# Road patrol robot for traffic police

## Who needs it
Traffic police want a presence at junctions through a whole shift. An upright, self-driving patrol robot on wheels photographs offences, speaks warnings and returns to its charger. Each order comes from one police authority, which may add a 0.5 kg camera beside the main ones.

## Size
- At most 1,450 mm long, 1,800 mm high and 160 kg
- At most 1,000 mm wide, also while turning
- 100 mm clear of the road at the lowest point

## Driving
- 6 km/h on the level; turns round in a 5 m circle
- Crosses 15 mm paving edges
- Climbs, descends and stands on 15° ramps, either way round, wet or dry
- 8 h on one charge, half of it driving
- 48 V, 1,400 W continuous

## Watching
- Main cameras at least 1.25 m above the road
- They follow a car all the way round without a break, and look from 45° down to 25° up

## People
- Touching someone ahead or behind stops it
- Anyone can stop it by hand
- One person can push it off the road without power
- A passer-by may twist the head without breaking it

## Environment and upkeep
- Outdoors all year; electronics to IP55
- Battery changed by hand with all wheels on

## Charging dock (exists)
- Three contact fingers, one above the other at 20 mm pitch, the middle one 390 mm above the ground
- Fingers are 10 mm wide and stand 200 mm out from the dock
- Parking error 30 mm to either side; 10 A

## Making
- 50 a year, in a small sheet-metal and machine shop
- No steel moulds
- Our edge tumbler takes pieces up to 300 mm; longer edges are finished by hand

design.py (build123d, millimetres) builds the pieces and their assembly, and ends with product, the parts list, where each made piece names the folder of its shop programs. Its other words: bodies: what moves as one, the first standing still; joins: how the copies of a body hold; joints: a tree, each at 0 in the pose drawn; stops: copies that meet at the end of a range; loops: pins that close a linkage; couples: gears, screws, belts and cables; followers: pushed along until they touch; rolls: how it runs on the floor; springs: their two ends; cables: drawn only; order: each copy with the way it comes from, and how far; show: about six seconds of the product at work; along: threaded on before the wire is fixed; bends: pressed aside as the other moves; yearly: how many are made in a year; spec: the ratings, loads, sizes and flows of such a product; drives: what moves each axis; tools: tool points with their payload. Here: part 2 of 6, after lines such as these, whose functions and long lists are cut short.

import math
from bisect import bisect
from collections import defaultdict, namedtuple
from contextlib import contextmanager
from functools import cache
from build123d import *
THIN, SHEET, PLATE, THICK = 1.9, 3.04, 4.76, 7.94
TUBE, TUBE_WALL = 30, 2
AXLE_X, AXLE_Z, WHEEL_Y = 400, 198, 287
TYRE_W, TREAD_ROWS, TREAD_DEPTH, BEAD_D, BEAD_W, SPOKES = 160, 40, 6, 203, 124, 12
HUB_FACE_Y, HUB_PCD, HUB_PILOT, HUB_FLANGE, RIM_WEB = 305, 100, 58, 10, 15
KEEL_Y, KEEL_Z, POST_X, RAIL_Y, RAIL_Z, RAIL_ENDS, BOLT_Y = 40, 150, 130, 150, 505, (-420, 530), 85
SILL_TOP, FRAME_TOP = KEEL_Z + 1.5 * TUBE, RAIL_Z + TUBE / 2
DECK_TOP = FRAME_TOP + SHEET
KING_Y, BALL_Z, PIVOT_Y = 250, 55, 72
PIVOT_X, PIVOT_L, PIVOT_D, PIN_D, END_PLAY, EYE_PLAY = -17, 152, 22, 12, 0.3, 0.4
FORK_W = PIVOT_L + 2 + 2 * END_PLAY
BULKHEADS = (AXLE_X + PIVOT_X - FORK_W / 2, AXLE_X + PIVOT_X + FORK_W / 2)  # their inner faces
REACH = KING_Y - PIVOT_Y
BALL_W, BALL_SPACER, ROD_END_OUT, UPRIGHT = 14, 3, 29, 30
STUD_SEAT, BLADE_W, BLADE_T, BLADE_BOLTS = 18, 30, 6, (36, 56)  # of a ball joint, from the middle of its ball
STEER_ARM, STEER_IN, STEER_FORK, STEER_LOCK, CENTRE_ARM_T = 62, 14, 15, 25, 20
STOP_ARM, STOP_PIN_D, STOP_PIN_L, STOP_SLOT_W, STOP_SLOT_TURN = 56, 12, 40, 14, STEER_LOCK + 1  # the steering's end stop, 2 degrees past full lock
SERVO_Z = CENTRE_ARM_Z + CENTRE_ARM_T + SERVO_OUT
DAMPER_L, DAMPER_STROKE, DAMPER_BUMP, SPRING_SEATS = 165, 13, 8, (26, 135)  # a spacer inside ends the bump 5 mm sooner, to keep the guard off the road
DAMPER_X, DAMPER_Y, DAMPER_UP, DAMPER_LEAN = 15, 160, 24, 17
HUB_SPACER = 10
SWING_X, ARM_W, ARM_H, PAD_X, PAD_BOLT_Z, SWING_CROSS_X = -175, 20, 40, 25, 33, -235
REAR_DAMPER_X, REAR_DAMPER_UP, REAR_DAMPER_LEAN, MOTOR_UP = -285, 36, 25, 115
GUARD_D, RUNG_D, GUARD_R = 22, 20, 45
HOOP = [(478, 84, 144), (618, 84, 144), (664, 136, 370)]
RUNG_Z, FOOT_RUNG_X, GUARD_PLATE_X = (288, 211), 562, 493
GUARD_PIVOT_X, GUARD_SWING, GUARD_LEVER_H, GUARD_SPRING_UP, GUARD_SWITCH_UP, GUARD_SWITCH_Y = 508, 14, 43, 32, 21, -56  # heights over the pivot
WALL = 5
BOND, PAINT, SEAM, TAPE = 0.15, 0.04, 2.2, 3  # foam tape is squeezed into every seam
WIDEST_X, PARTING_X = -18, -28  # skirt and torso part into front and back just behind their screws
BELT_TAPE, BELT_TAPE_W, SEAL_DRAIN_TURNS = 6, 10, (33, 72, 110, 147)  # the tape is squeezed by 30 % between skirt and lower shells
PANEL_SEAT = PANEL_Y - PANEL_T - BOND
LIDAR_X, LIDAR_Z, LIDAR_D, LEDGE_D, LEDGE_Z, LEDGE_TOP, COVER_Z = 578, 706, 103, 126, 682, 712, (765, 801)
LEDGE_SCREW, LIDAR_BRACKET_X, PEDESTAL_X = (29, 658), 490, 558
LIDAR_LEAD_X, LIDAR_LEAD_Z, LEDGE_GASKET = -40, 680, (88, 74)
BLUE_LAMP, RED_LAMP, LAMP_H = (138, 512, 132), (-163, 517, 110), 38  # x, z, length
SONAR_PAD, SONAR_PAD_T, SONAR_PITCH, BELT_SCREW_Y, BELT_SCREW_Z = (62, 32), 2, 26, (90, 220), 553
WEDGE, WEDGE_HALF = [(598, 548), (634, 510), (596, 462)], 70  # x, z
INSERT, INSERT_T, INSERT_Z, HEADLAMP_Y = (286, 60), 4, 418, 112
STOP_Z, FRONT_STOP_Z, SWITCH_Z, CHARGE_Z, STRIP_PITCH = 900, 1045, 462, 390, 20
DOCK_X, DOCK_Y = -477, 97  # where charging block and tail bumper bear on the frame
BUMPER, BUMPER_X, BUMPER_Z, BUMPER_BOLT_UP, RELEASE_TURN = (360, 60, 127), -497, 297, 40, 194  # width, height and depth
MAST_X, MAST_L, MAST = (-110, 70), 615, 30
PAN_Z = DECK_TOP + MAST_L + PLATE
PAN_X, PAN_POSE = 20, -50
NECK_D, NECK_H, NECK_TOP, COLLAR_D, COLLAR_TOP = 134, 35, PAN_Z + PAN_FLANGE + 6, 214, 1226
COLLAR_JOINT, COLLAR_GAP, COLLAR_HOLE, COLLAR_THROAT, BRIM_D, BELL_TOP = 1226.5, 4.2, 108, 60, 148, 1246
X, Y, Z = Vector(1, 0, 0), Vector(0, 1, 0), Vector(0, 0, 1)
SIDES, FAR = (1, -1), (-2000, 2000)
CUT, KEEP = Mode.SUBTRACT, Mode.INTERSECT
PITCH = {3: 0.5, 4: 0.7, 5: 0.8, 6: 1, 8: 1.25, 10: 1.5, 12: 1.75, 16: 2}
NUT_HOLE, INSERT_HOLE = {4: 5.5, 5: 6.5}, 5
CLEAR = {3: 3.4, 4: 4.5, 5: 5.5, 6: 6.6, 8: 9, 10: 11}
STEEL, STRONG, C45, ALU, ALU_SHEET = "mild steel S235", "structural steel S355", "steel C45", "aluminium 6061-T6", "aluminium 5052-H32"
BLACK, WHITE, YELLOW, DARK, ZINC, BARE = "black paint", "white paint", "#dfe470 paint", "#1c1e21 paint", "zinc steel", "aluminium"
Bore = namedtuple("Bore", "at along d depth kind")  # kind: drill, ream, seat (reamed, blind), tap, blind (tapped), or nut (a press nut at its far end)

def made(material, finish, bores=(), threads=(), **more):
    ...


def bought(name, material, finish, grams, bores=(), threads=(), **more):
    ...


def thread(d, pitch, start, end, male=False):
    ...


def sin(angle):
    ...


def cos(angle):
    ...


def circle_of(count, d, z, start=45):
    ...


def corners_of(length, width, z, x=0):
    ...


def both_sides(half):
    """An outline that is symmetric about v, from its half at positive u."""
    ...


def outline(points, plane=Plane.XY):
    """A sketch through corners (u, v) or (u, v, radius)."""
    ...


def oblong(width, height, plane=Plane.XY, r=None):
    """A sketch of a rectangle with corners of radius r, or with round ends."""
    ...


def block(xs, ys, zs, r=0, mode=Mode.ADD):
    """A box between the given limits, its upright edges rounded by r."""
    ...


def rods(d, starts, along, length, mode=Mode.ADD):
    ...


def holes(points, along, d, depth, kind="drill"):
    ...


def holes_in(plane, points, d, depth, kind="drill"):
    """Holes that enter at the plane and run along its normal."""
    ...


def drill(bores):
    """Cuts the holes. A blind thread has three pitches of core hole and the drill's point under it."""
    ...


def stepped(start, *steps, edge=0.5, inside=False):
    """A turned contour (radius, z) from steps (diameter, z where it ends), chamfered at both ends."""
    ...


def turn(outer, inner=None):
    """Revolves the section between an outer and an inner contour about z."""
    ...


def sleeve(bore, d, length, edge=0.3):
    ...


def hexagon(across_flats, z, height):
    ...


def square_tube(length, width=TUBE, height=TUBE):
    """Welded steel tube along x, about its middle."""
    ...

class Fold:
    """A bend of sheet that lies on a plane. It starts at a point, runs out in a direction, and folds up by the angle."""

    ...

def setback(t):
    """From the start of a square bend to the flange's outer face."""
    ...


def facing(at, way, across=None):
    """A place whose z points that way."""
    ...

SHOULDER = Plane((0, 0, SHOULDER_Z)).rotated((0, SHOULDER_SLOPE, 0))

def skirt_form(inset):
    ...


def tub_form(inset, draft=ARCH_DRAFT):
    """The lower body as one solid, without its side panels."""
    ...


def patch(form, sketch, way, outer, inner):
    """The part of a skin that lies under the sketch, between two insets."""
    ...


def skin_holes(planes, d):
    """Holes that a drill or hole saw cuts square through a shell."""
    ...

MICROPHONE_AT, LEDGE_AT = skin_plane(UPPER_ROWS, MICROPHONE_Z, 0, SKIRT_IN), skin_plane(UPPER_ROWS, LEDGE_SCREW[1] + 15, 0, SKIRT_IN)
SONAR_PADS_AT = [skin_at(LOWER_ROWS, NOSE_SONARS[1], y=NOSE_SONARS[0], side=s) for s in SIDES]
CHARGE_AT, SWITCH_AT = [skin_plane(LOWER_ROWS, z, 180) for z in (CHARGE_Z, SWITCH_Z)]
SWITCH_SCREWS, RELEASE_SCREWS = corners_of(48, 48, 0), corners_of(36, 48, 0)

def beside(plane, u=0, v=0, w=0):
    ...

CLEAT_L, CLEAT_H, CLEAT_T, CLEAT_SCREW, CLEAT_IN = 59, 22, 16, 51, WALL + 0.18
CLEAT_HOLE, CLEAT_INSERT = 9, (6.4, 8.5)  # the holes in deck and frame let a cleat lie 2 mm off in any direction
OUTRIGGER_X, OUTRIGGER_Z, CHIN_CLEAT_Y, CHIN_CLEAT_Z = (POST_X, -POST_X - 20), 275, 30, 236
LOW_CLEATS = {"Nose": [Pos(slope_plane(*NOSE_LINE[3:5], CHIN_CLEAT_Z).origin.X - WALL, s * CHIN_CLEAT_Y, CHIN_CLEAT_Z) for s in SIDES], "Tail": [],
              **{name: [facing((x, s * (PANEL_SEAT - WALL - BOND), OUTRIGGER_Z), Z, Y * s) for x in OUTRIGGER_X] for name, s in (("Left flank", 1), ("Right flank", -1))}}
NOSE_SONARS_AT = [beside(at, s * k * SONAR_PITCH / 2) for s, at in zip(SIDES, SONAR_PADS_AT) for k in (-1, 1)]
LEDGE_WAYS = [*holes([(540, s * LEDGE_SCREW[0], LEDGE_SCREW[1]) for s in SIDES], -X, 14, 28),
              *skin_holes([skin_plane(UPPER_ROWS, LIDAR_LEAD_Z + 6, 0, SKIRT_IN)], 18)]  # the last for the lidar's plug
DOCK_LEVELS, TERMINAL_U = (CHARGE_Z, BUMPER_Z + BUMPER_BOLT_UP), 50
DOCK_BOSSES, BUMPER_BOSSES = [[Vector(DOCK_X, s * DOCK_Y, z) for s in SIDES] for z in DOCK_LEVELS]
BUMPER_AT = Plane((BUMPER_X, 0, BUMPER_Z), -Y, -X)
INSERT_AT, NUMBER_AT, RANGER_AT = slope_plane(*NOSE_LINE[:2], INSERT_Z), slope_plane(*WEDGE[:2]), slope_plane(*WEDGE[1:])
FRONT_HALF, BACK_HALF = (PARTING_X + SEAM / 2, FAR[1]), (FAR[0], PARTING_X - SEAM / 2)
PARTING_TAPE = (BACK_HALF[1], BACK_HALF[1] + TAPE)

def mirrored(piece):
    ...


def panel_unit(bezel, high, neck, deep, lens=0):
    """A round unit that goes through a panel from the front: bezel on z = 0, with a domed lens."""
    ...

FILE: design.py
@cache
def collar_form():
    """Lies on the sloping shoulder, and gives the neck collar's seal a level face."""
    shoulder = Plane(SHOULDER.origin - X * PAN_X, SHOULDER.x_dir, SHOULDER.z_dir)
    half = BRIM_D / 2 + 2
    with BuildPart() as collar:
        turn([(COLLAR_D / 2, 1195), (COLLAR_D / 2, COLLAR_TOP + 6, 4), (half, COLLAR_TOP + 6), (half, COLLAR_JOINT)])
        block((PARTING_X - SEAM - PAN_X, 0), (-half, half), (COLLAR_JOINT, FAR[1]), mode=CUT)
        with BuildSketch(beside(shoulder, PAN_X, 0, 12)):
            Circle(COLLAR_D)
            Circle(half - 2, mode=CUT)
        extrude(amount=30, mode=CUT)
        split(bisect_by=shoulder.offset(BOND / 2))
    return collar.part


def collar_seat(xs, throat=0):
    with BuildPart() as seat:
        add(collar_form())
        block([x - PAN_X for x in xs], FAR, FAR, mode=KEEP)
        if throat:
            extrude(oblong(COLLAR_D + throat, throat, Plane((-COLLAR_D / 2, 0, COLLAR_JOINT))), -30, mode=CUT)
    return seat.part


@made("resin", DARK)
def make_collar_seat():
    return collar_seat(FRONT_HALF, COLLAR_THROAT)


@made("resin", DARK)
def make_back_collar_seat():
    return collar_seat(BACK_HALF)


@bought("self-adhesive closed-cell EPDM foam tape 12 x 3, trimmed, by the metre", "foam", "black foam", 0.5)
def make_seat_seam_seal():  # carries the torso's seam tape up to the collar's seal
    return collar_seat(PARTING_TAPE)


COLLAR_SCREWS, COLLAR_SOCKET = [Bore(Vector(0, s * 30, 40), -Y * s, 4, 7, "tap") for s in SIDES], 68  # in the pan housing


@made("resin", DARK)
def make_neck_collar():
    """A bell on the pan housing, whose crown runs inside the neck. Each half of the torso slides out from under its brim with the head in place. Its stem is"""
    foot, seat, brim, r = PAN_Z + 32, PAN_Z + PAN_TOP + 6, COLLAR_JOINT + COLLAR_GAP, COLLAR_SOCKET / 2
    with BuildPart() as collar:
        turn([(r, foot), (r, seat + 3, 1), (22, seat + 3, 2), (22, BELL_TOP - 4, 2), (54, BELL_TOP - 4, 2), (54, brim), (BRIM_D / 2, brim), (BRIM_D / 2, brim + 2), (58, brim + 3), (58, BELL_TOP, 2), (50, BELL_TOP)],
             [(30.8, foot), (30.2, foot + 0.6), (30.2, seat), (16.3, seat), (16.3, BELL_TOP)])
        drill([Bore(h.at + Z * PAN_Z, -h.along, CLEAR[4], 5, "drill") for h in COLLAR_SCREWS])
    return collar.part


@bought("self-adhesive soft closed-cell EPDM foam ring 135 x 115 x 6", "foam", "black foam", 3)
def make_collar_seal():
    return plain_ring(115, 135, BELT_TAPE)


@bought("V-ring VA-30 for shafts of 29 to 31, NBR, 6 high as fitted", "rubber NBR", "black rubber", 2.4)
def make_shaft_seal():  # its 27 mm bore is stretched over the pan shaft; its lip runs on the collar's crown
    with BuildPart() as ring:
        turn([(19.6, -0.3), (20, 0.3), (16.8, 2.4), (19.4, 2.4), (19.4, 6)], [(19, -0.3), (15.4, 1.8), (15.4, 6)])
    return ring.part


@bought("self-adhesive puck aerial 80 x 15 for satellite positioning, 4G and Wi-Fi, with its ground plane and 1 m lead", "abs", "black plastic", 110)
def make_aerial():  # under the plastic shoulder, with no metal between it and the sky
    with BuildPart() as aerial:
        turn(stepped(-15, (80, 0), edge=(4, 1)))
    return aerial.part


@bought("emergency stop head, 22 mm, 40 mm red mushroom, twist release, IP65", "pa6", "red plastic", 28, threads=[thread(22, 1.5, (0, 0, -13), (0, 0, -0.5), True)])
def make_stop_button():
    with BuildPart() as button:
        turn([(11, -13), (11, 0), (14.75, 0), (14.75, 11, 1), (9, 11), (9, 20), (20, 20, 1.5), (20, 39, 9), (1, 39)])
    return button.part


@bought("emergency stop contact block with ring nut, 2 NC, 24 V 6 A", "pa6", "grey plastic", 32, threads=[thread(22, 1.5, (0, 0, 0), (0, 0, -9))])
def make_stop_contacts():
    with BuildPart() as contacts:
        rods(29, [(0, 0, 0)], -Z, 12)
        block((-10, 10), (-19, 19), (-42, -12), 1)
        rods(22, [(0, 0, 0)], -Z, 9, CUT)
    return contacts.part


# ==== Fittings of the skirt
@made("PA12", "#f2cf2a paint")
def make_microphone_cover():
    with BuildPart() as cover:
        extrude(oblong(40, 62, MICROPHONE_AT.offset(12)), -20)
        fillet(cover.faces().sort_by(Axis((0, 0, 0), MICROPHONE_AT.z_dir))[-1].edges(), 6)
        extrude(oblong(32, 54, MICROPHONE_AT.offset(8)), -20, mode=CUT)
        extrude(oblong(12, 12, beside(MICROPHONE_AT, 0, -28, 2.5), 0), -12, mode=CUT)  # sound port on the downhill side
        add(skirt_form(-BOND / 2), mode=CUT)
    return cover.part


@bought("panel microphone, 10 mm, electret, IP67", "aluminium", "black plastic", 6)
def make_microphone():
    with BuildPart() as microphone:
        panel_unit(16, 3, 10, 12)
    return microphone.part


LIDAR_DOWELS = [(LIDAR_X, s * 44, LIDAR_Z) for s in SIDES]
COVER_SCREWS = [(486, s * 12, LEDGE_TOP - 5) for s in SIDES]  # from below
LEDGE_HEEL_X = 466.5  # the ledge ends on the skirt in an edge 1.5 mm thick
GLAND_D, GLAND_DEEP, GLAND_LEAD, GLAND_ANGLE = 16, 4.8, 1.5, 20  # for the O-ring 12 x 2.5 on the lidar's outlet, with a lead-in to ISO 3601-2
GLAND_AT = Vector(LIDAR_X + LIDAR_LEAD_X, 0, LIDAR_Z)


@made("PA12", WHITE)
def make_lidar_ledge():
    y, z = LEDGE_SCREW
    screws = [(LIDAR_BRACKET_X, s * y, z) for s in SIDES]
    mouth = GLAND_D / 2 + GLAND_LEAD * math.tan(math.radians(GLAND_ANGLE))
    gland = [(0, 0), (mouth, 0), (GLAND_D / 2, -GLAND_LEAD), (GLAND_D / 2, -GLAND_DEEP), (0, -GLAND_DEEP)]
    with BuildPart() as recess:  # for the gasket
        extrude(oblong(*[size + 2 for size in LEDGE_GASKET], LEDGE_AT, 9), 30, both=True)
        add(skirt_form(-SEAM), mode=KEEP)
    with BuildPart() as ledge:
        rods(LEDGE_D, [(LIDAR_X, 0, LEDGE_Z)], Z, LEDGE_TOP - LEDGE_Z)
        extrude(outline([(440, -44), (LIDAR_X - 14, -61), (LIDAR_X - 14, 61), (440, 44)], Plane.XY.offset(LEDGE_Z)), LEDGE_TOP - LEDGE_Z)
        fillet(ledge.edges().group_by(Axis.Z)[-1], 3)
        extrude(outline([(440, -42), (PEDESTAL_X, -58, 10), (PEDESTAL_X, 58, 10), (440, 42)], Plane.XY.offset(LEDGE_Z)), -56)
        add([skirt_form(-BOND), recess.part], mode=CUT)
        split(bisect_by=Plane.YZ.offset(LEDGE_HEEL_X))
        rods(13, screws, X, 60)
        rods(LIDAR_D + 1, [(LIDAR_X, 0, LIDAR_Z)], Z, 10, CUT)
        block((500, LIDAR_X - 30), (-12, 12), (LIDAR_LEAD_Z - 8, LIDAR_Z - 7), 5, CUT)  # cable way
        revolve(outline(gland, Plane(GLAND_AT, X, -Y)), Axis(GLAND_AT, Z), mode=CUT)
        drill(holes([GLAND_AT], -Z, 12.6, 10))
        drill(holes([(LIDAR_X + LIDAR_D / 2 - 2, 0, LEDGE_Z)], Z, 4, LIDAR_Z - LEDGE_Z))  # drains the cup
        rods(3.8, LIDAR_DOWELS, Z, 3)
        drill(holes(screws, X, CLEAR[5], 80) + holes([(PEDESTAL_X, s * y, z) for s in SIDES], -X, 11, 7))
        drill(holes([(LIDAR_X, 0, LEDGE_Z)], Z, CLEAR[6], 30) + holes([(LIDAR_X, 0, LEDGE_Z)], Z, 13, 12))
        drill(holes(COVER_SCREWS, Z, CLEAR[4], 5) + holes(COVER_SCREWS, -Z, 8.5, 30))
    return ledge.part


@bought("self-adhesive closed-cell EPDM foam sheet 3 mm, cut from the roll", "foam", "black foam", 3)
def make_ledge_gasket():
    with BuildPart() as gasket:
        patch(skirt_form, oblong(*LEDGE_GASKET, LEDGE_AT, 8), LEDGE_AT.z_dir, -TAPE, -BOND / 2)
        drill([h._replace(at=h.at - h.along * TAPE) for h in LEDGE_WAYS])
    return gasket.part


@made("PA12", WHITE)
def make_lidar_cover():
    low, top = COVER_Z
    with BuildPart() as cover:
        rods(LEDGE_D - 2, [(LIDAR_X, 0, low)], Z, top - low)
        fillet(cover.edges().group_by(Axis.Z)[-1], 4)
        extrude(outline([(468, LEDGE_TOP), (524, LEDGE_TOP), (524, low), (545, low), (545, top - 1), (514, top - 1, 14)], Plane.XZ), 28, both=True)
        rods(LEDGE_D - 10, [(LIDAR_X, 0, low)], Z, top - low - 4, CUT)
        extrude(outline([(478, LEDGE_TOP), (518, LEDGE_TOP), (518, top - 12)], Plane.XZ), 22, both=True, mode=CUT)
        block((477, 493), (-23, 23), (LEDGE_TOP, LEDGE_TOP + 14))
        drill(holes(COVER_SCREWS, Z, 3.2, 16))
    return cover.part


LIDAR_HOLES = holes([(0, 0, 0)], Z, 6, 10, "tap") + holes([(0, y, 0) for _, y, _ in LIDAR_DOWELS], Z, 4.1, 5)
LIDAR = "16-beam lidar, 103 x 72, 12 V 8 W, Ethernet, IP67"


@bought(LIDAR, "aluminium", "#14246b plastic", 830, LIDAR_HOLES)
def make_lidar():
    with BuildPart() as lidar:
        turn(stepped(0, (LIDAR_D, 8), (LIDAR_D - 2, 60), (LIDAR_D, 72), edge=1))
        rods(12, [(LIDAR_LEAD_X, 0, 0)], -Z, 8)
        drill(LIDAR_HOLES)
    return lidar.part


LIDAR_FOLD = Fold((-setback(PLATE), 0), X, 90, PLATE)
LIDAR_FEET = corners_of(26, 60, 0, -38)
LIDAR_BRACKET_HOLES = holes(LIDAR_FEET, Z, CLEAR[5], PLATE) + holes([(0, s * LEDGE_SCREW[0], LEDGE_SCREW[1] - DECK_TOP) for s in SIDES], -X, NUT_HOLE[5], PLATE, "nut")


@made(ALU_SHEET, BARE, LIDAR_BRACKET_HOLES)
def make_lidar_bracket():
    with BuildPart() as bracket:
        extrude(outline([(-setback(PLATE), -42), (-setback(PLATE), 42), (-68, 42, 5), (-68, -42, 5)]), PLATE)
        LIDAR_FOLD.tab(84, LEDGE_SCREW[1] + 10 - DECK_TOP - setback(PLATE), 5)
        drill(LIDAR_BRACKET_HOLES)
    return bracket.part


# ==== Fittings of the lower body
RANGER = (84, 32)


@made("PA12", WHITE)
def make_nose_wedge():
    (xa, za), ridge, (xb, zb) = WEDGE
    with BuildPart() as wedge:
        extrude(outline([(570, za), (xa, za), (*ridge, 3), (xb, zb), (570, zb)], Plane.XZ), WEDGE_HALF + 20, both=True)
        for s in SIDES:
            split(bisect_by=Plane((ridge[0], s * (WEDGE_HALF - 3), 0), z_dir=(0.25, s, 0)), keep=Keep.BOTTOM)
        extrude(outline([(570, za - 12), (xa + 4, za - 12), (ridge[0] - 8, ridge[1]), (xb + 10, zb + 24), (570, zb + 24)], Plane.XZ), RANGER[0] / 2 - 10, both=True, mode=CUT)
        extrude(oblong(RANGER[0] + 0.4, RANGER[1] + 0.4, RANGER_AT, 4), -8, mode=CUT)
        add(tub_form(-BOND), mode=CUT)
    return wedge.part


@bought("time-of-flight drop sensor module, 84 x 32, 12 V 1 W, RS-485, IP65", "pc", "black plastic", 30)
def make_drop_sensor():
    with BuildPart() as sensor:
        extrude(oblong(*RANGER, Plane.XY.offset(0.5), 4), -8.4)
    return sensor.part


@made("acrylic", "#eef6fa plastic")
def make_number_plate():
    with BuildPart() as plate:
        extrude(oblong(126, 44, r=3), 2)
    return plate.part


@made("PA12", DARK)
def make_nose_insert():
    with BuildPart() as insert:
        extrude(oblong(*INSERT), INSERT_T + 4)
        fillet(insert.edges().group_by(Axis.Z)[-1], 2)
        extrude(oblong(INSERT[0] - 8, INSERT[1] - 8, Plane.XY.offset(INSERT_T)), 5, mode=CUT)
        drill(holes([(s * HEADLAMP_Y, 0, 0) for s in SIDES], Z, 32.5, INSERT_T))
    return insert.part


@bought("flush LED head lamp, 48 mm, 12 V 6 W, smoked lens, IP67", "pc", "#3a3a40 plastic", 60)
def make_head_lamp():
    with BuildPart() as lamp:
        panel_unit(48, 4, 32, 24, 40)
    return lamp.part


@bought("ultrasonic range sensor, 18 mm body, 12 V 0.3 W, RS-485, IP67", "abs", "#e4e4e0 plastic", 18)
def make_ultrasonic_sensor():
    with BuildPart() as sensor:
        panel_unit(24, 3, 18, 18, 15)
    return sensor.part


@made("PA12", WHITE)
def make_left_sonar_pad():
    with BuildPart() as pad:
        extrude(oblong(*SONAR_PAD, SONAR_PADS_AT[0].offset(SONAR_PAD_T), 4), -6)
        add(tub_form(-BOND), mode=CUT)
        drill(skin_holes([p.offset(SONAR_PAD_T) for p in NOSE_SONARS_AT[:2]], 18.5))
    return pad.part


@made("PA12", WHITE)
def make_right_sonar_pad():
    return mirrored(make_left_sonar_pad())


def marker_lamp(length):
    with BuildPart() as lamp:
        extrude(oblong(length, LAMP_H), 5)
        fillet(lamp.edges().group_by(Axis.Z)[-1], 3)
        rods(12, [(0, 0, 0)], -Z, 14)
    return lamp.part


@bought("slim LED warning lamp, blue, 132 x 38, 12 V 3 W, self-adhesive, IP67", "pc", "#1585cf plastic", 35)
def make_blue_lamp():
    return marker_lamp(BLUE_LAMP[2])


@bought("slim LED warning lamp, red, 110 x 38, 12 V 3 W, self-adhesive, IP67", "pc", "#b81f2a plastic", 30)
def make_red_lamp():
    return marker_lamp(RED_LAMP[2])


SWITCH_HOLES = holes(SWITCH_SCREWS, -Z, 4, 8, "tap")


@bought("battery isolator switch for panel mounting, 48 x 48 fixing, 58 V 100 A, IP65", "pbt", "red plastic", 190, SWITCH_HOLES)
def make_main_switch():
    with BuildPart() as switch:
        block((-30, 30), (-30, 30), (-8, 0), 5)
        turn(stepped(-42, (50, -8), (34, 11), edge=1))
        block((-4, 4), (-16, 16), (11, 28), 3)
        rods(13, [(s * 15, 0, -42) for s in SIDES], -Z, 10)
        drill(SWITCH_HOLES)
    return switch.part


# A quarter turn pulls the hand releases of all three brakes, 120 N and 10 mm each, with 50 N at the handle. The handle stays past centre, and its switch
# holds the safety relay open, so that the robot can be pushed without power but can't drive without brakes.
RELEASE = "quarter-turn release handle for panel mounting, over-centre, for three Bowden cables, 12 mm of pull, with a 2 NC switch 24 V, IP65"
RELEASE_HOLES = holes(RELEASE_SCREWS, -Z, 4, 8, "tap")
RELEASE_OUTLETS = corners_of(20, 20, -40)


@bought(RELEASE, "pa6", "black plastic", 110, RELEASE_HOLES)
def make_release_housing():
    with BuildPart() as housing:
        block((-23, 23), (-29, 29), (-8, 0), 5)
        turn(stepped(-32, (42, -8), (19.5, 11), edge=1))
        rods(8, RELEASE_OUTLETS, Z, 8)
        drill(RELEASE_HOLES + holes([(0, 0, 11)], -Z, 10.1, 30))
    return housing.part


@bought(RELEASE, "pa6", "yellow plastic", 40)
def make_release_handle():
    with BuildPart() as handle:
        turn(stepped(-18.9, (10, 11.1), (24, 28), edge=1))
        extrude(oblong(90, 14, Plane((38, 0, 20))), 8)
    return handle.part


# A strip is held by a screw at each end. Its terminal clamps metal only: screw head, strip, brass spacer, ring lug, washers and nut.
STRIP_SCREWS, STRIP_TERMINAL, SPACER_L, LUG_T, DOCK_GRIP = [(s * 72, 0, 0) for s in SIDES], [(TERMINAL_U, 0, 0)], 18, 0.8, 22
STRIPS_AT = [beside(CHARGE_AT, 0, k * STRIP_PITCH, 8) for k in (-1, 0, 1)]


@made("PA12", "black plastic")
def make_charging_block():
    with BuildPart() as insulator:
        extrude(oblong(2 * DOCK_Y + 26, 76, CHARGE_AT.offset(13), 8), -22)
        add(tub_form(-BOND), mode=CUT)
        rods(14, DOCK_BOSSES, -X, 15)  # they pass the dock's push through the tail to the frame
        drill(holes(DOCK_BOSSES, -X, CLEAR[5], 30) + holes([p - X * DOCK_GRIP for p in DOCK_BOSSES], -X, 11, 10))
        extrude([oblong(161, 13, at, 2).face() for at in STRIPS_AT], 6, mode=CUT)
        drill([h for at in STRIPS_AT for h in holes_in(at.offset(-6), STRIP_SCREWS, INSERT_HOLE, 6) + holes_in(at.offset(-20), STRIP_TERMINAL, 9, 20)])
    return insulator.part


@made("copper", "nickel")
def make_charging_strip():
    with BuildPart() as strip:
        extrude(oblong(160, 12, r=2), THIN)
        drill(holes(STRIP_SCREWS + STRIP_TERMINAL, Z, CLEAR[4], THIN))
    return strip.part


@bought("round brass spacer 8 x 4.3 x 18, nickel-plated", "brass", "nickel", 5.4)
def make_terminal_spacer():
    return plain_ring(4.3, 8, SPACER_L)


LUG_MOUTH = Vector(12, 0, 2)


@bought("bare crimp ring terminal M4, 1.5-2.5 mm2, 27 A", "copper, tinned", "tin", 0.74)
def make_ring_lug():
    with BuildPart() as ring:
        add(plain_ring(4.3, 8.5, LUG_T))
        block((3, 8), (-1.7, 1.7), (0, LUG_T))
        rods(3.9, [LUG_MOUTH], -X, 5)
        rods(2.3, [LUG_MOUTH], -X, 5, CUT)
    return ring.part


BUMPER_PLATE, BUMPER_FOOT = 3, 2 * BUMPER_BOLT_UP + 20
BUMPER_UPPER_SCREWS, BUMPER_LOWER_SCREWS = [[(s * DOCK_Y, k * BUMPER_BOLT_UP, 0) for s in SIDES] for k in SIDES]


@bought("pressure-sensitive foam safety bumper 360 x 60 x 127 on an aluminium plate, ISO 13856-3, trips at 60 N, 8.2 kilohm end, 24 V, IP65", "polyurethane and aluminium", "black rubber", 580)
def make_tail_bumper():  # stands 26 mm behind the rear tyres
    width, height, depth = BUMPER
    with BuildPart() as bumper:
        extrude(outline(both_sides([(width / 2, 0), (width / 2, depth, 30)]), Plane.XZ), height / 2, both=True)
        fillet([e for e in bumper.edges() if abs(e.center().Y) > 1 and e.center().Z > 1], 12)
        extrude(oblong(width + 4, BUMPER_FOOT, r=8), BUMPER_PLATE)
        rods(10, [(0, 0, 0)], -Z, 16)  # cable outlet
        drill(holes(BUMPER_UPPER_SCREWS, Z, CLEAR[5], BUMPER_PLATE) + holes(BUMPER_LOWER_SCREWS, Z, CLEAR[4], BUMPER_PLATE))
    return bumper.part


@made("PA12", "black plastic")
def make_bumper_seat():
    with BuildPart() as seat:
        extrude(oblong(2 * DOCK_Y + 26, BUMPER_FOOT, BUMPER_AT, 8) - oblong(2 * DOCK_Y - 20, BUMPER_FOOT - 20, BUMPER_AT, 8), -20)
        add(tub_form(-BOND), mode=CUT)
        rods(14, BUMPER_BOSSES, -X, 15)  # they pass a push through the tail to the frame
        drill(holes(BUMPER_BOSSES, -X, CLEAR[5], 30) + holes_in(BUMPER_AT.offset(-7), BUMPER_LOWER_SCREWS, INSERT_HOLE, 7))
    return seat.part


# ==== Guard
HOOP_PATH = [Vector(p) for p in HOOP] + [Vector(x, -y, z) for x, y, z in HOOP[::-1]]
GUARD_SIDE = (HOOP_PATH[2] - HOOP_PATH[1]).normalized()
GUARD_UP = Vector(GUARD_SIDE.X, 0, GUARD_SIDE.Z).normalized()
RUNG_ENDS = [HOOP_PATH[1] + GUARD_SIDE * ((z - HOOP[1][2]) / GUARD_SIDE.Z) for z in RUNG_Z] + [Vector(FOOT_RUNG_X, *HOOP[0][1:])]
RUNG_SHORT = 6  # a rung ends this far before the hoop's centre line
RUNG_COPES = [[Bore(Y * s * end.Y - way * 20, way, GUARD_D, 40, "drill") for s in SIDES for way in [Vector(0, s * lean, math.sqrt(1 - lean ** 2))]]
              for end, lean in zip(RUNG_ENDS, (GUARD_SIDE.Y, GUARD_SIDE.Y, 0))]
GUARD_PLATE_W, GUARD_BOLTS = 38, [(-7, s * y, 0) for s in SIDES for y in (10, 60)]
GUARD_PLATE_Z = HOOP[0][2] + GUARD_D / 2


@made(STEEL, BLACK)
def make_guard_hoop():
    with BuildPart() as hoop:
        with BuildLine() as path:
            last = HOOP_PATH[0]
            for a, corner, b in zip(HOOP_PATH, HOOP_PATH[1:], HOOP_PATH[2:]):
                come, go = (corner - a).normalized(), (b - corner).normalized()
                lead = GUARD_R * math.tan(math.radians(come.get_angle(go) / 2))
                Line(last, corner - come * lead)
                TangentArc(corner - come * lead, last := corner + go * lead, tangent=come)
            Line(last, HOOP_PATH[-1])
        with BuildSketch(Plane(HOOP_PATH[0], z_dir=X)):
            Circle(GUARD_D / 2)
            Circle(GUARD_D / 2 - TUBE_WALL, mode=CUT)
        sweep(path=path.wire())
    return hoop.part


def rung(k):
    """A tube along y, coped at both ends to lie on the hoop."""
    with BuildPart() as tube:
        with BuildSketch(Plane.XZ):
            Circle(RUNG_D / 2)
            Circle(RUNG_D / 2 - TUBE_WALL, mode=CUT)
        extrude(amount=round(RUNG_ENDS[k].Y) - RUNG_SHORT, both=True)
        drill(RUNG_COPES[k])
    return tube.part


@made(STEEL, BLACK)
def make_upper_rung():
    return rung(0)


@made(STEEL, BLACK)
def make_lower_rung():
    return rung(1)


@made(STEEL, BLACK)
def make_foot_rung():
    return rung(2)


@bought("ribbed push-in end plug for round tube 22 x 2", "ldpe", "black plastic", 1.4, flexible=True)
def make_tube_plug():
    bore = GUARD_D - 2 * TUBE_WALL
    ribs = [land for z in (-8, -5) for land in ((bore - 1, z), (bore + 0.4, z + 1))]
    with BuildPart() as plug:
        turn(stepped(-10, *ribs, (bore - 1, 0), (GUARD_D, 1.5)))
        rods(bore - 3.5, [(0, 0, 0)], -Z, 10, CUT)
    return plug.part


GUARD_PLATE_HOLES = holes(GUARD_BOLTS, Z, CLEAR[8], THICK)


@made(STRONG, BLACK)
def make_guard_plate():
    with BuildPart() as plate:
        extrude(oblong(GUARD_PLATE_W, 2 * HOOP[0][1] + 4, r=3), THICK)
        drill(GUARD_PLATE_HOLES)
    return plate.part


# The guard is the front bumper. It rocks on a pin inside the nose, and a spring and its weight hold it forward with 5.5 N m: 30 N on its top bar move it.
# The bar trips the switch after 9 mm, lies level with the lidar ledge after 34 and reaches its stop after 50. Lidar and ultrasonic sensors
# slow the robot to 0.25 m/s within a metre of anything, and it reverses no faster
GUARD_PIVOT = Vector(GUARD_PIVOT_X, 0, GUARD_PLATE_Z + 2 * THICK + PIVOT_D / 2)
FORK_L = GUARD_PIVOT_X - BULKHEADS[1] - PLATE
GUARD_GAP = FORK_L - THICK / 2  # from the front bulkhead to the lever
GUARD_SPRING_AT, GUARD_SWITCH_AT = GUARD_PIVOT + (-FORK_L, 0, GUARD_SPRING_UP), GUARD_PIVOT + (-FORK_L, GUARD_SWITCH_Y, GUARD_SWITCH_UP)
GUARD_SPRING = {"wire": 2.5, "outer": 20, "active_coils": 5.5, "free_length": 48, "fitted_length": GUARD_GAP}
GUARD_FORK_HOLES = holes([(0, 0, 0)], Z, PIN_D + 0.02, PLATE, "ream")  # in line through both plates
GUARD_LEVER_HOLES = holes([(0, GUARD_SPRING_UP, 0)], Z, 8, THICK, "tap")  # the spring sits over a screw's head at each end


@made(STRONG, BLACK)
def make_guard_fork():
    """Welded to the front bulkhead. The nose plate rests against its lower edge, and the lever stops on its leaning edge"""
    eye, under = PIVOT_D / 2 - 1, -PIVOT_D / 2
    stop = lambda up: (-(THICK / 2 + up * sin(GUARD_SWING)) / cos(GUARD_SWING), up)
    with BuildPart() as fork:
        extrude(outline([(-FORK_L, under), (-eye, under), (eye, -eye, 9.5), (eye, eye, 9.5), (*stop(eye), 0.5), (*stop(GUARD_LEVER_H), 2), (-FORK_L, GUARD_LEVER_H)]), PLATE)
        drill(GUARD_FORK_HOLES)
    return fork.part


@made(STRONG, BLACK, GUARD_LEVER_HOLES)
def make_guard_lever():  # stands on the guard's pivot tube, and reaches over both forks
    foot = PIVOT_D / 2
    with BuildPart() as lever:
        extrude(outline(both_sides([(PIVOT_L / 2 - 6, foot), (PIN_L / 2, foot + 8, 2), (PIN_L / 2, GUARD_LEVER_H, 2)])), THICK)
        drill(GUARD_LEVER_HOLES)
    return lever.part


@made("stainless steel 304", "steel")
def make_guard_spring():
    return plain_ring(GUARD_SPRING["outer"] - 2 * GUARD_SPRING["wire"], GUARD_SPRING["outer"], GUARD_GAP)


GUARD_SWITCH, PLUNGER_STROKE = "safety limit switch with sprung plunger, barrel M12 x 1, 2 NC with positive opening, 24 V 2 A, trips at 1 mm, stroke 7, IP67", 7
BARREL_ENDS = (-16, GUARD_GAP - PLUNGER_STROKE - 3)


@bought(GUARD_SWITCH, "stainless steel", "steel", 40, threads=[thread(12, 1, (0, 0, BARREL_ENDS[0]), (0, 0, BARREL_ENDS[1]), True)])
def make_guard_switch():  # z counts from the bulkhead's face
    back, front = BARREL_ENDS
    with BuildPart() as barrel:
        turn(stepped(back - 5, (8, back), (12, front)))
        rods(5.1, [(0, 0, front)], -Z, 8, CUT)
        rods(7.1, [(0, 0, front - 8)], -Z, 4 + PLUNGER_STROKE, CUT)
    return barrel.part


@bought(GUARD_SWITCH, "stainless steel", "steel", 4)
def make_guard_switch_plunger():
    collar = BARREL_ENDS[1] - 8
    with BuildPart() as plunger:
        turn([(3.5, collar - 4), (3.5, collar), (2.5, collar), (2.5, GUARD_GAP, 2), (0.2, GUARD_GAP)])
    return plunger.part


# ==== Wheels: z runs outward along the axle, from the middle of the tyre
WHEEL = "alloy wheel 8 inch, 4 x 100, with tubeless turf tyre 16 x 6.50-8 and centre cap"
RIM_FACE = HUB_FACE_Y - WHEEL_Y
SPOKE_TOP = RIM_FACE + 24

def tyre_section(inset):
    half, bead = TYRE_W / 2, BEAD_W / 2
    side = [(BEAD_D / 2, bead - inset), (110, bead - inset), (135, half + 1 - inset, 40), (AXLE_Z - 9 - inset, half - 3 - inset, 26 - inset)]
    return outline([*side, (AXLE_Z + 2 - inset, 0, 200), *[(p[0], -p[1], *p[2:]) for p in side[::-1]]], Plane.XZ)


@bought(WHEEL, "rubber NR", "black rubber", 3200)
def make_tyre():
    pitch = 360 / TREAD_ROWS
    zigzag = [(5 * (-1) ** k, 18 * k + 2) for k in range(-5, 6)]
    with BuildPart() as groove:
        extrude(outline([(u + 3.5, v) for u, v in zigzag] + [(u - 3.5, v) for u, v in zigzag[::-1]], Plane.YZ.offset(AXLE_Z - 34)), 40)
        extrude([oblong(40, 4, Plane((AXLE_Z - 34, 0, v), Y, X), 0).face() for _, v in zigzag[3:-3:2]], 40)
        revolve(tyre_section(TREAD_DEPTH).rotate(Axis.Z, -pitch), Axis.Z, 2 * pitch, mode=CUT)
    with BuildPart() as row:
        revolve((tyre_section(0) - tyre_section(TREAD_DEPTH + 5)).rotate(Axis.Z, -pitch / 2), Axis.Z, pitch)
        add(groove.part, mode=CUT)
    skin = row.faces().sort_by(lambda f: math.atan2(f.center().Y, f.center().X))[1:-1]
    return Solid(Shell([f.rotate(Axis.Z, (k + 0.5) * pitch) for k in range(TREAD_ROWS) for f in skin]))


@bought(WHEEL, "aluminium A356", "aluminium", 1750)
def make_rim():
    seat, bead = BEAD_D / 2, BEAD_W / 2
    lip = [(seat - 4, bead - 4), (seat - 1, bead + 5, 2), (seat + 7, bead + 5, 2), (seat + 7, bead), (seat, bead)]
    with BuildPart() as rim:
        revolve(outline([(30, RIM_FACE), (64, RIM_FACE), (seat - 2, RIM_FACE + 2), (seat - 2, RIM_FACE + 14), (60, SPOKE_TOP, 60), (30, SPOKE_TOP)], Plane.XZ), Axis.Z)
        with BuildSketch() as spokes:
            with PolarLocations(seat / 2 + 14, SPOKES):
                Rectangle(seat - 28, 6)
            Circle(36)
        extrude(amount=bead, mode=KEEP)
        revolve(outline([*lip, *[(p[0], -p[1], *p[2:]) for p in lip[::-1]]], Plane.XZ), Axis.Z)
        revolve(outline([(seat - 3, RIM_FACE + 2), (seat - 10, RIM_FACE + 2), (seat - 10, RIM_FACE + 19, 2), (seat - 3, RIM_FACE + 23)], Plane.XZ), Axis.Z)  # the ring that the spokes end in
        rods(5, circle_of(SPOKES, 2 * seat + 6, bead + 3, 180 / SPOKES), Z, 5)  # rivet heads round the lip
        rods(124, [(0, 0, RIM_FACE)], Z, RIM_WEB)
        drill(holes([(0, 0, 0)], Z, HUB_PILOT + 0.2, bead) + holes(circle_of(4, HUB_PCD, 0), Z, CLEAR[10], bead))
        drill(holes(circle_of(4, HUB_PCD, RIM_FACE + RIM_WEB), Z, 19, 20))
    return rim.part


@bought(WHEEL, "abs", "chrome", 20)
def make_centre_cap():
    with BuildPart() as cap:
        r = HUB_PILOT / 2 + 0.1
        turn([(r, -7), (r, 0), (32, 0), (28, 15, 6), (0, 16)], [(r - 2, -7), (r - 4, 12), (0, 13)])
    return cap.part


# ==== Frame
KEEL_L, POST_L, CROSS_L = BULKHEADS[1] + POST_X + TUBE / 2, RAIL_Z - KEEL_Z - TUBE, 2 * RAIL_Y - TUBE
CRUSH_D = 14
CRUSH_SLEEVE = stepped(0, (CRUSH_D, TUBE), edge=1.2), stepped(0, (CLEAR[8], TUBE), edge=0.3, inside=True)
VENT_HOLE = holes([(0, 0, -TUBE / 2)], Z, 5, 5)  # lets the air out of a tube that is welded shut
CROSS_HOLES = holes([(s * BOLT_Y, 0, TUBE / 2) for s in SIDES], -Z, CRUSH_D, TUBE) + VENT_HOLE
POST_Z = (KEEL_Z + RAIL_Z) / 2
DECK_CROSSES = [RAIL_ENDS[0] + TUBE / 2, BULKHEADS[0] - PLATE - TUBE / 2, RAIL_ENDS[1] - TUBE / 2]
PIVOT_HOLES = holes([(s * PIVOT_Y, AXLE_Z + k * BALL_Z, 0) for s in SIDES for k in SIDES], Z, PIN_D + 0.02, PLATE, "ream")  # in line through both bulkheads
SERVO_PILOT, SERVO_SCREWS = 64, circle_of(8, 79, 0, 22.5)
FRONT_EYES = [Vector(AXLE_X + DAMPER_X, DAMPER_Y - k * sin(DAMPER_LEAN), AXLE_Z + BALL_Z + DAMPER_UP + k * cos(DAMPER_LEAN)) for k in (0, DAMPER_L)]
REAR_EYES = [Vector(REAR_DAMPER_X + k * sin(REAR_DAMPER_LEAN), RAIL_Y, AXLE_Z + REAR_DAMPER_UP + k * cos(REAR_DAMPER_LEAN)) for k in (0, DAMPER_L)]


@made(STEEL, BLACK)
def make_keel_rail():
    with BuildPart() as rail:
        square_tube(KEEL_L)
    return rail.part


@made(STEEL, BLACK)
def make_top_rail():
    with BuildPart() as rail:
        square_tube(RAIL_ENDS[1] - RAIL_ENDS[0])
    return rail.part


@made(STEEL, BLACK)
def make_frame_post():
    with BuildPart() as post:
        square_tube(POST_L)
        drill(VENT_HOLE)
    return post.part


@made(STEEL, BLACK)
def make_cross_tube():
    with BuildPart() as tube:
        square_tube(CROSS_L)
        drill(CROSS_HOLES)
    return tube.part


@made(STEEL, BLACK)
def make_plain_cross_tube():
    with BuildPart() as tube:
        square_tube(CROSS_L)
        drill(VENT_HOLE)
    return tube.part


@made(STEEL, BLACK)
def make_crush_sleeve():
    """Welded into a tube where a bolt passes through it; the welds fill its chamfers and are dressed flush."""
    with BuildPart() as bush:
        turn(*CRUSH_SLEEVE)
    return bush.part


GRIP_D, GRIP_OUT = 32, 30
GRIP_WAYS = [(0, 7, 11), (0, -9, 6), (10, -2, 4), (-10, -2, 4)]  # x, y, cable
GRIPS_AT = [facing((-POST_X - 25, TUBE / 2 + PLATE + GRIP_OUT - RAIL_Y, 320), Z, X), facing((MAST_X[1] - 7, 0, FRAME_TOP - TUBE - GRIP_OUT), -X, Y)]


@made(STEEL, BLACK)
def make_cable_tab():
    """Holds the cables where they leave the frame for the rear axle or the steering servo."""
    with BuildPart() as tab:
        extrude(outline(both_sides([(22, -GRIP_OUT), (22, 22, 18)])), SHEET)
        drill(holes([(0, 0, 0)], Z, GRIP_D, SHEET))
    return tab.part


@bought("slit rubber strain relief grommet for four cables, 32 mm hole, 3 mm panel", "rubber", "black rubber", 9)
def make_cable_grip():
    with BuildPart() as grip:
        turn(stepped(-3, (GRIP_D + 6, 0), (GRIP_D, SHEET), (GRIP_D + 6, SHEET + 3), edge=1))
        drill([Bore(Vector(x, y, -3), Z, d, SHEET + 6, "drill") for x, y, d in GRIP_WAYS])
    return grip.part


@made(STEEL, BLACK)
def make_main_bulkhead():
    side, low = PIVOT_Y + 14, AXLE_Z - BALL_Z - 13
    with BuildPart() as bulkhead:
        extrude(outline(both_sides([(side, low, 8), (side, RAIL_Z + 5, 8)])), PLATE)
        block((-55, 55), (SERVO_Z + 40, RAIL_Z - 50), (0, PLATE), 20, CUT)
        for s in SIDES:
            block((s * (KEEL_Y - TUBE / 2 - 0.2), s * (KEEL_Y + TUBE / 2 + 0.2)), (0, KEEL_Z + TUBE / 2), (0, PLATE), mode=CUT)
        drill(PIVOT_HOLES)
    return bulkhead.part


FRONT_BULKHEAD_HOLES = PIVOT_HOLES + holes([(0, GUARD_SPRING_AT.Z, 0)], Z, 8, PLATE, "tap") + holes([(GUARD_SWITCH_Y, GUARD_SWITCH_AT.Z, 0)], Z, 12.5, PLATE)


@made(STEEL, BLACK, FRONT_BULKHEAD_HOLES)
def make_front_bulkhead():
    with BuildPart() as bulkhead:
        extrude(oblong(2 * PIVOT_Y + 32, 2 * BALL_Z + 26, Plane((0, AXLE_Z, 0)), 8), PLATE)
        drill(FRONT_BULKHEAD_HOLES)
    return bulkhead.part


@made(STEEL, BLACK)
def make_servo_plate():
    with BuildPart() as plate:
        block([x - AXLE_X for x in BULKHEADS], (-52, 52), (0, PLATE))
        drill(holes(SERVO_SCREWS, Z, CLEAR[4], PLATE) + holes([(0, 0, 0)], Z, SERVO_PILOT + 0.4, PLATE))
        with BuildSketch():  # the centre arm's stop pin runs in this slot
            with BuildLine(mode=Mode.PRIVATE) as track:
                CenterArc((0, 0), STOP_ARM, 180 - STOP_SLOT_TURN, 2 * STOP_SLOT_TURN)
            SlotArc(track.edge(), STOP_SLOT_W)
        extrude(amount=PLATE, dir=Z, mode=CUT)
    return plate.part


NOSE_PLATE_HOLES = holes(GUARD_BOLTS, Z, 8, THICK, "tap")
CHIN_SCREWS = [(at * Pos(-CLEAT_SCREW, 0, -CHIN_CLEAT_Z)).position for at in LOW_CLEATS["Nose"]]


@made(STRONG, BLACK, NOSE_PLATE_HOLES)
def make_nose_plate():
    """Welded under the guard's pivot tube; the guard is bolted to it."""
    with BuildPart() as plate:
        extrude(oblong(GUARD_PLATE_W + 4, PIN_L, r=2), THICK)
        drill(NOSE_PLATE_HOLES + holes([p - X * GUARD_PLATE_X for p in CHIN_SCREWS], Z, 18, THICK))  # the latter let the chin cleats' screws through
    return plate.part


@made(STEEL, BLACK)
def make_nose_stay():
    """Welded to the front bulkhead; carries the nose's lower cleats."""
    root, tip, half = BULKHEADS[1] + PLATE, CHIN_SCREWS[0].X + 14, CHIN_CLEAT_Y + 15
    with BuildPart() as stay:
        extrude(outline([(root, -half), (tip, -half, 5), (tip, half, 5), (root, half)]), SHEET)
        drill(holes(CHIN_SCREWS, Z, CLEAT_HOLE, SHEET))
    return stay.part


@made(STEEL, BLACK)
def make_outrigger():
    """Welded to a post or a swing plate; carries a lower cleat of a flank in its slot."""
    slot = PANEL_SEAT - WALL - BOND - CLEAT_SCREW - RAIL_Y - TUBE / 2 - PLATE / 2
    with BuildPart() as strap:
        extrude(outline([(0, -12), (slot + 20, -12, 5), (slot + 20, 12, 5), (0, 12)]), SHEET)
        extrude(oblong(14, CLEAT_HOLE, Plane((slot, 0, 0))), SHEET, mode=CUT)
    return strap.part


DOCK_REACH = 18  # from a bracket's web to its screw


def dock_nut(s):
    return holes([(DOCK_X, z, SHEET / 2 + s * DOCK_REACH) for z in DOCK_LEVELS], X, NUT_HOLE[5], SHEET, "nut")


def dock_bracket(s):
    """Hangs edgewise from the rear cross tube, and carries one end of charging block and tail bumper. It lies in the robot's x and z."""
    root, rear, top = DOCK_X + setback(SHEET), RAIL_ENDS[0], FRAME_TOP - TUBE
    low, high = min(DOCK_LEVELS) - 10, CHARGE_Z + 15
    with BuildPart() as bracket:
        extrude(outline([(root, low), (root + 10, low, 6), (rear + TUBE, top - 24, 20), (rear + TUBE, top), (rear, top), (root + 10, high, 6), (root, high)]), SHEET)
        Fold((root, (low + high) / 2), -X, 90 * s, SHEET).tab(high - low, DOCK_REACH + 6)
        drill(dock_nut(s))
    return bracket.part


@made(STEEL, BLACK)
def make_left_dock_bracket():
    return dock_bracket(1)


@made(STEEL, BLACK)
def make_right_dock_bracket():
    return dock_bracket(-1)


def lug(height, foot):
    """A damper lug: the eye at the origin, the welded foot below it."""
    with BuildPart() as plate:
        extrude(outline(both_sides([(foot / 2, -height), (12, 12, 10)])), PLATE)
        drill(holes([(0, 0, 0)], Z, 8.3, PLATE))
    return plate.part


@made(STEEL, BLACK)
def make_tower_lug():
    return lug(round(RAIL_Z + 5 - FRONT_EYES[1].Z), 34)


@made(STEEL, BLACK)
def make_wishbone_lug():
    return lug(DAMPER_UP - THICK / 2, 34)


@made(STEEL, BLACK)
def make_swing_lug():
    return lug(REAR_DAMPER_UP, 40)


SWING_PLATE_HOLES = holes([(SWING_X, AXLE_Z, 0)], Z, PIN_D + 0.02, PLATE, "ream")  # in line through both plates


@made(STEEL, BLACK)
def make_swing_plate():
    """Welded to a side of a rear post; carries the swing arm's pivot and the damper's top eye. Its throat leaves the spring collar 10 mm to be screwed up."""
    x, _, z = REAR_EYES[1]
    back, edge = -POST_X - TUBE / 2 - 6, SWING_X - 16
    with BuildPart() as plate:
        extrude(outline([(-POST_X, SILL_TOP + 14), (back, SILL_TOP + 14, 3), (back - 8, AXLE_Z - 16, 8), (edge, AXLE_Z - 16, 12),
                         (edge, z - 28, 8), (x - 18, z - 8, 10), (x - 12, z + 14, 10), (-POST_X, z + 14)]), PLATE)
        drill(SWING_PLATE_HOLES + holes([(x, z, 0)], Z, 8.3, PLATE))
    return plate.part


# ==== Front suspension
BUSH_D = PIN_D + 2
PIVOT_TUBE_HOLES = holes([(0, 0, PIVOT_L / 2)], -Z, BUSH_D, PIVOT_L, "ream")
SLEEVE_L = TUBE - 2 - 2 * END_PLAY
SWING_SLEEVE_HOLES = holes([(0, 0, SLEEVE_L / 2)], -Z, BUSH_D, SLEEVE_L, "ream")


def tapped_ends(length, d, depth):
    return [Bore(Z * s * length / 2, -Z * s, d, depth, "blind") for s in SIDES]


@made(STEEL, BLACK)
def make_pivot_tube():
    with BuildPart() as tube:
        Cylinder(PIVOT_D / 2, PIVOT_L)
        drill(PIVOT_TUBE_HOLES)
    return tube.part


@made(STRONG, BLACK)
def make_wishbone_plate():
    """x along the robot, y outward from the pivot; the ball joint's blade is bolted to its tip."""
    rear, front, root, tip = PIVOT_X - PIVOT_L / 2 + 16, PIVOT_X + PIVOT_L / 2 - 8, PIVOT_D / 2, REACH - 20
    with BuildPart() as plate:
        extrude(outline([(rear, root), (front, root), (37, 108, 30), (BLADE_W / 2, tip, 6), (-BLADE_W / 2, tip, 6), (-20, tip - 25, 30)]), THICK)
        extrude(outline([(-46, 26, 6), (26, 26, 6), (22, 60, 6), (-32, 60, 6)]), THICK, mode=CUT)
        drill(holes([(0, REACH - b, 0) for b in BLADE_BOLTS], Z, 8.3, THICK))
    return plate.part


# The pins are 12 h9 bright bar, whose tolerance is their clearance. Each goes through both plates of its fork, which carry it in shear;
# a screw and washer at each end only keep it in
PIN_L, SWING_PIN_L = FORK_W + 2 * PLATE, TUBE + 2 * PLATE
PIVOT_PIN, PIVOT_PIN_HOLES = stepped(-PIN_L / 2, (PIN_D, PIN_L / 2), edge=0.8), tapped_ends(PIN_L, 6, 13)
SWING_PIN, SWING_PIN_HOLES = stepped(-SWING_PIN_L / 2, (PIN_D, SWING_PIN_L / 2), edge=0.8), tapped_ends(SWING_PIN_L, 6, 13)


@made("stainless steel 303", "steel", PIVOT_PIN_HOLES)
def make_pivot_pin():
    with BuildPart() as pin:
        turn(PIVOT_PIN)
        drill(PIVOT_PIN_HOLES)
    return pin.part


@made("stainless steel 303", "steel", SWING_PIN_HOLES)
def make_swing_pin():
    with BuildPart() as pin:
        turn(SWING_PIN)
        drill(SWING_PIN_HOLES)
    return pin.part


@bought("flanged plain bush 12 x 14 x 12, flange 20, plastic", "filled pa6 with solid lubricant", "dark grey plastic", 0.94)
def make_pivot_bush():
    with BuildPart() as bush:
        turn(stepped(-11, (BUSH_D + 0.06, 0), (20, 1), edge=(0.5, 0.2)), stepped(-11, (PIN_D + 0.06, 1), edge=0.2, inside=True))  # the bore is E10 when pressed in
    return bush.part


# Ball joint: z runs along the stud, y along the blade. A front corner stands on its upper one with 270 N, and 1.4 kN at a kerb.
BALL_JOINT, JOINT_BALL = "sealed load-carrying suspension ball joint, 20 mm ball, M12 stud, forged two-bolt blade, 8 kN along the stud", 20


@bought(BALL_JOINT, "steel", "blackened steel", 115)
def make_ball_joint_housing():
    with BuildPart() as housing:
        turn(stepped(-13, (BLADE_W, THICK / 2 + BLADE_T), edge=(4, 0.5)))
        block((-BLADE_W / 2, BLADE_W / 2), (0, BLADE_BOLTS[1] + 11), (THICK / 2, THICK / 2 + BLADE_T), 5)
        Sphere(JOINT_BALL / 2 + 0.03, mode=CUT)
        revolve(outline([(0, 5), (8, 5), (11, 11), (0, 11)], Plane.XZ), Axis.Z, mode=CUT)  # the mouth, drawn without its boot
        drill(holes([(0, b, THICK / 2) for b in BLADE_BOLTS], Z, 8.3, BLADE_T))
    return housing.part


@bought(BALL_JOINT, "alloy steel", ZINC, 55, threads=[thread(12, PITCH[12], (0, 0, STUD_SEAT + 12), (0, 0, STUD_SEAT), True)])
def make_ball_joint_stud():
    with BuildPart() as stud:
        Sphere(JOINT_BALL / 2)
        turn(stepped(0, (11, STUD_SEAT), (12, STUD_SEAT + 12), edge=1))
        hexagon(17, STUD_SEAT - 5, 5)
    return stud.part


ROD_END, BALL_D = "rod end M10, male, right-hand, bore 10, heat-treated alloy steel, 30 kN", 19.05


@bought(ROD_END, "zinc steel", ZINC, 37.1, threads=[thread(10, 1.5, (0, 0, -48), (0, 0, -19), True)])
def make_rod_end():
    with BuildPart() as eye:
        Cylinder(14, 10.5, rotation=(90, 0, 0))
        fillet(eye.edges().filter_by(GeomType.CIRCLE), 10.5 * 0.15)
        turn([(3.95, -48), (5, -46.5), (5, -19), (5.6, -15.5), (5.8, -7 - BALL_D / 4)])
        with Locations(*[facing(Y * s * 5.25, Y) for s in SIDES]):
            Cylinder(BALL_D * 0.35 + 4.2, 1.05, mode=CUT)  # the race lies a little below the eye's faces
        Sphere(BALL_D / 2 + 0.03, mode=CUT)
    return eye.part


@bought(ROD_END, "bearing steel", "chrome", 16.9)
def make_rod_end_ball():
    with BuildPart() as ball:
        Sphere(BALL_D / 2)
        Box(2 * BALL_D, BALL_W, 2 * BALL_D, mode=KEEP)
        Cylinder(5, BALL_W, rotation=(90, 0, 0), mode=CUT)
    return ball.part


BALL_SPACER_RING = sleeve(10.2, 14, BALL_SPACER, 0.2)


@made("stainless steel 303", "steel")
def make_ball_spacer():  # lets a rod end tilt
    with BuildPart() as spacer:
        turn(*BALL_SPACER_RING)
    return spacer.part


UPRIGHT_H, SPINDLE_SEAT = 2 * (BALL_Z - STUD_SEAT), 22
UPRIGHT_HOLES = tapped_ends(UPRIGHT_H, 12, 15) + holes([(0, UPRIGHT / 2, 0)], -Y, SPINDLE_SEAT, UPRIGHT, "ream")


@made(STRONG, ZINC, UPRIGHT_HOLES)
def make_knuckle():
    with BuildPart() as knuckle:
        Box(UPRIGHT + 10, UPRIGHT, UPRIGHT_H)
        drill(UPRIGHT_HOLES)
    return knuckle.part


@made(STRONG, ZINC)
def make_knuckle_arm():  # its eye lies inboard of the king pin, for Ackermann steering
    root = -UPRIGHT / 2 - 5
    with BuildPart() as arm:
        extrude(outline([(root, 12), (root, -14), (-STEER_ARM - 10, -STEER_IN - 16, 11), (-STEER_ARM - 17, -STEER_IN + 9, 11)]), THICK)
        drill(holes([(-STEER_ARM, -STEER_IN, 0)], Z, 10.3, THICK))
    return arm.part


# Spindle and hubs: z runs outward from the knuckle's outer face. The bearings are 6204, 20 x 47 x 14.
HUB_Y = KING_Y + UPRIGHT / 2
HUB_BEARINGS, HUB_END, HUB_FACE = (HUB_SPACER, 2 * HUB_SPACER + 14), 2 * HUB_SPACER + 28, HUB_FACE_Y - HUB_Y
SPINDLE_END = HUB_END + 25
SPINDLE = [(13.5, -UPRIGHT - 4), (14, -UPRIGHT - 3.5), (14, -UPRIGHT), (SPINDLE_SEAT / 2 + 0.02, -UPRIGHT), (SPINDLE_SEAT / 2 + 0.02, -2.5), (9.995, -0.5),
           (9.995, HUB_END - 1.5), (9.5, HUB_END - 1), (8, HUB_END - 1), (8, SPINDLE_END - 1.5), (6.5, SPINDLE_END)]
SPINDLE_RELIEF = (13, HUB_END - 1, HUB_END + 3)  # diameter, from, to
CIRCLIP_GROOVE, CIRCLIP_SLOT = 49.5, 1.85  # DIN 472, 47
HUB_KEYWAY, PAN_KEYWAY = (6, 12.8), (5, 14.8)  # width, and floor from the axis
HUB_BARREL = 62
HUB_OUTSIDE = ((HUB_BARREL, HUB_FACE - HUB_FLANGE), (122, HUB_FACE))
FRONT_HUB = stepped(6, *HUB_OUTSIDE, (HUB_PILOT, HUB_END + 6), edge=1), stepped(6, (41, HUB_SPACER), (46.98, HUB_END + 6), edge=(0.1, 0.5), inside=True)
REAR_HUB = stepped(0, (40, HUB_FACE - HUB_FLANGE), HUB_OUTSIDE[1], (HUB_PILOT, HUB_END), edge=1), stepped(0, (20, HUB_END), edge=(0.1, 0.5), inside=True)
HUB_HOLES = holes(circle_of(4, HUB_PCD, HUB_FACE), -Z, 10, HUB_FLANGE, "tap")
BRAKE_SCREWS, BRAKE_ROTOR_SCREWS, BRAKE_ROTOR_Z = corners_of(42, 90, PLATE), circle_of(4, 74, HUB_FACE, 0), HUB_FACE - HUB_FLANGE - 12
FRONT_HUB_HOLES = HUB_HOLES + holes(BRAKE_ROTOR_SCREWS, -Z, 5, HUB_FLANGE, "tap")
HUB_INNER_SPACER, HUB_OUTER_SPACER = sleeve(20.2, 27, HUB_SPACER), sleeve(41, 46.8, HUB_SPACER)


def keyway(width, to):
    """A DIN 6885 keyway through a hub, on its +x side."""
    block((0, to), (-width / 2, width / 2), FAR, mode=CUT)


def groove(d, start, end, to):
    """A turned groove between the diameters d and to."""
    revolve(outline([(d / 2, start), (to / 2, start), (to / 2, end), (d / 2, end)], Plane.XZ), Axis.Z, mode=CUT)


@made("alloy steel 42CrMo4", ZINC, threads=[thread(16, 2, (0, 0, SPINDLE_END), (0, 0, SPINDLE_RELIEF[2]), True)])
def make_spindle():
    with BuildPart() as spindle:
        turn(SPINDLE)
        groove(*SPINDLE_RELIEF, 18)
    return spindle.part


@made(C45, BLACK, FRONT_HUB_HOLES)
def make_front_hub():
    with BuildPart() as hub:
        turn(*FRONT_HUB)
        groove(CIRCLIP_GROOVE, HUB_END, HUB_END + CIRCLIP_SLOT, 40)
        drill(FRONT_HUB_HOLES)
    return hub.part


@made(C45, BLACK, HUB_HOLES)
def make_rear_hub():
    with BuildPart() as hub:
        turn(*REAR_HUB)
        keyway(*HUB_KEYWAY)
        drill(HUB_HOLES)
    return hub.part


@made("stainless steel 303", "steel")
def make_hub_inner_spacer():
    with BuildPart() as spacer:
        turn(*HUB_INNER_SPACER)
    return spacer.part


@made(ALU, BARE)
def make_hub_outer_spacer():
    with BuildPart() as spacer:
        turn(*HUB_OUTER_SPACER)
    return spacer.part


# Down 15 degrees the robot pulls with 372 N, and its lightened rear tyres grip with 260 N on a wet road. On a fall of over 10 degrees it slows to 0.5 m/s, and the brake
# controller lets these two brakes drag with up to 202 N, 50 W each
WHEEL_BRAKE = "spring-applied ring brake 130 x 24 with linings for dynamic braking, 20 N m, released by 24 V 20 W or by a hand release for a Bowden cable, IP65"
WHEEL_RELEASE_R, DRIVE_RELEASE_R, FERRULE_L = 81, 72, 8  # from a brake's axis to its Bowden cable
BRAKE_HOLES = holes(BRAKE_SCREWS, Z, 5, 10, "tap")


def hand_release(at, foot, r):
    """The lever that lifts a brake's armature, and the arm with the ferrule for its Bowden cable. They stand out along the plane's x."""
    extrude([oblong(r + 7 - foot, 14, beside(at, (r + 7 + foot) / 2, 0, w), 3).face() for w in (1, 19)], 4)
    rods(8, [beside(at, r, 0, 1).origin], -at.z_dir, FERRULE_L + 1)
    rods(2, [beside(at, r, 0, 1).origin], at.z_dir, 20)


@bought(WHEEL_BRAKE, "steel", "blackened steel", 1180, BRAKE_HOLES)
def make_wheel_brake():
    with BuildPart() as stator:
        turn(stepped(PLATE, (130, PLATE + 24), edge=1), stepped(PLATE, (86, PLATE + 24), inside=True))
        groove(111, BRAKE_ROTOR_Z + 1.8, BRAKE_ROTOR_Z + 5.2, 80)
        hand_release(Plane.XY.offset(PLATE), 60, WHEEL_RELEASE_R)
        drill(BRAKE_HOLES)
    return stator.part


@bought(WHEEL_BRAKE, "steel", "steel", 250)
def make_wheel_brake_rotor():
    """The splined ring that is screwed to the hub, with the lined disc that floats on it."""
    top = HUB_FACE - HUB_FLANGE
    with BuildPart() as rotor:
        turn(stepped(BRAKE_ROTOR_Z, (85, BRAKE_ROTOR_Z + 2), (110, BRAKE_ROTOR_Z + 5), (85, top)), stepped(BRAKE_ROTOR_Z, (HUB_BARREL + 0.1, top), inside=True))
        drill(holes(BRAKE_ROTOR_SCREWS, -Z, CLEAR[5], HUB_FACE))
    return rotor.part


@made(STRONG, ZINC)
def make_brake_plate():  # welded on the knuckle's outer face
    with BuildPart() as plate:
        extrude(oblong(58, 108, r=8), PLATE)
        drill(holes(BRAKE_SCREWS, -Z, CLEAR[5], PLATE) + holes([(0, 0, 0)], Z, 30, PLATE))
    return plate.part


# Damper: z runs from the lower eye to the upper
# 94 kg are sprung, at a lever of 0.51: 530 N on a front spring, 370 N on a rear one. The collars are set 3 mm down and 3 mm up for this, and drawn midway
DAMPER = "coil-over damper with threaded collar, bump rubber and a 5 mm spacer that ends its bump, 165 between 8 mm eyes, stroke 21; spring 25 N/mm, 127 free, 109 as it stands"
PISTON_Z = 95


@bought(DAMPER, "aluminium", "#1446b4 paint", 170)
def make_damper_body():
    with BuildPart() as body:
        turn(stepped(62, (25, SPRING_SEATS[1]), (43, SPRING_SEATS[1] + 5), (16, DAMPER_L - 6)))
        rods(20, [(0, EYE_PLAY - TUBE / 2, DAMPER_L)], Y, TUBE - 2 * EYE_PLAY)
        drill(holes([(0, -20, DAMPER_L)], Y, 8.1, 40) + holes([(0, 0, 60)], Z, 10.1, 30))
        rods(20.1, [(0, 0, PISTON_Z - DAMPER_STROKE)], Z, 8 + DAMPER_STROKE + DAMPER_BUMP, CUT)
    return body.part
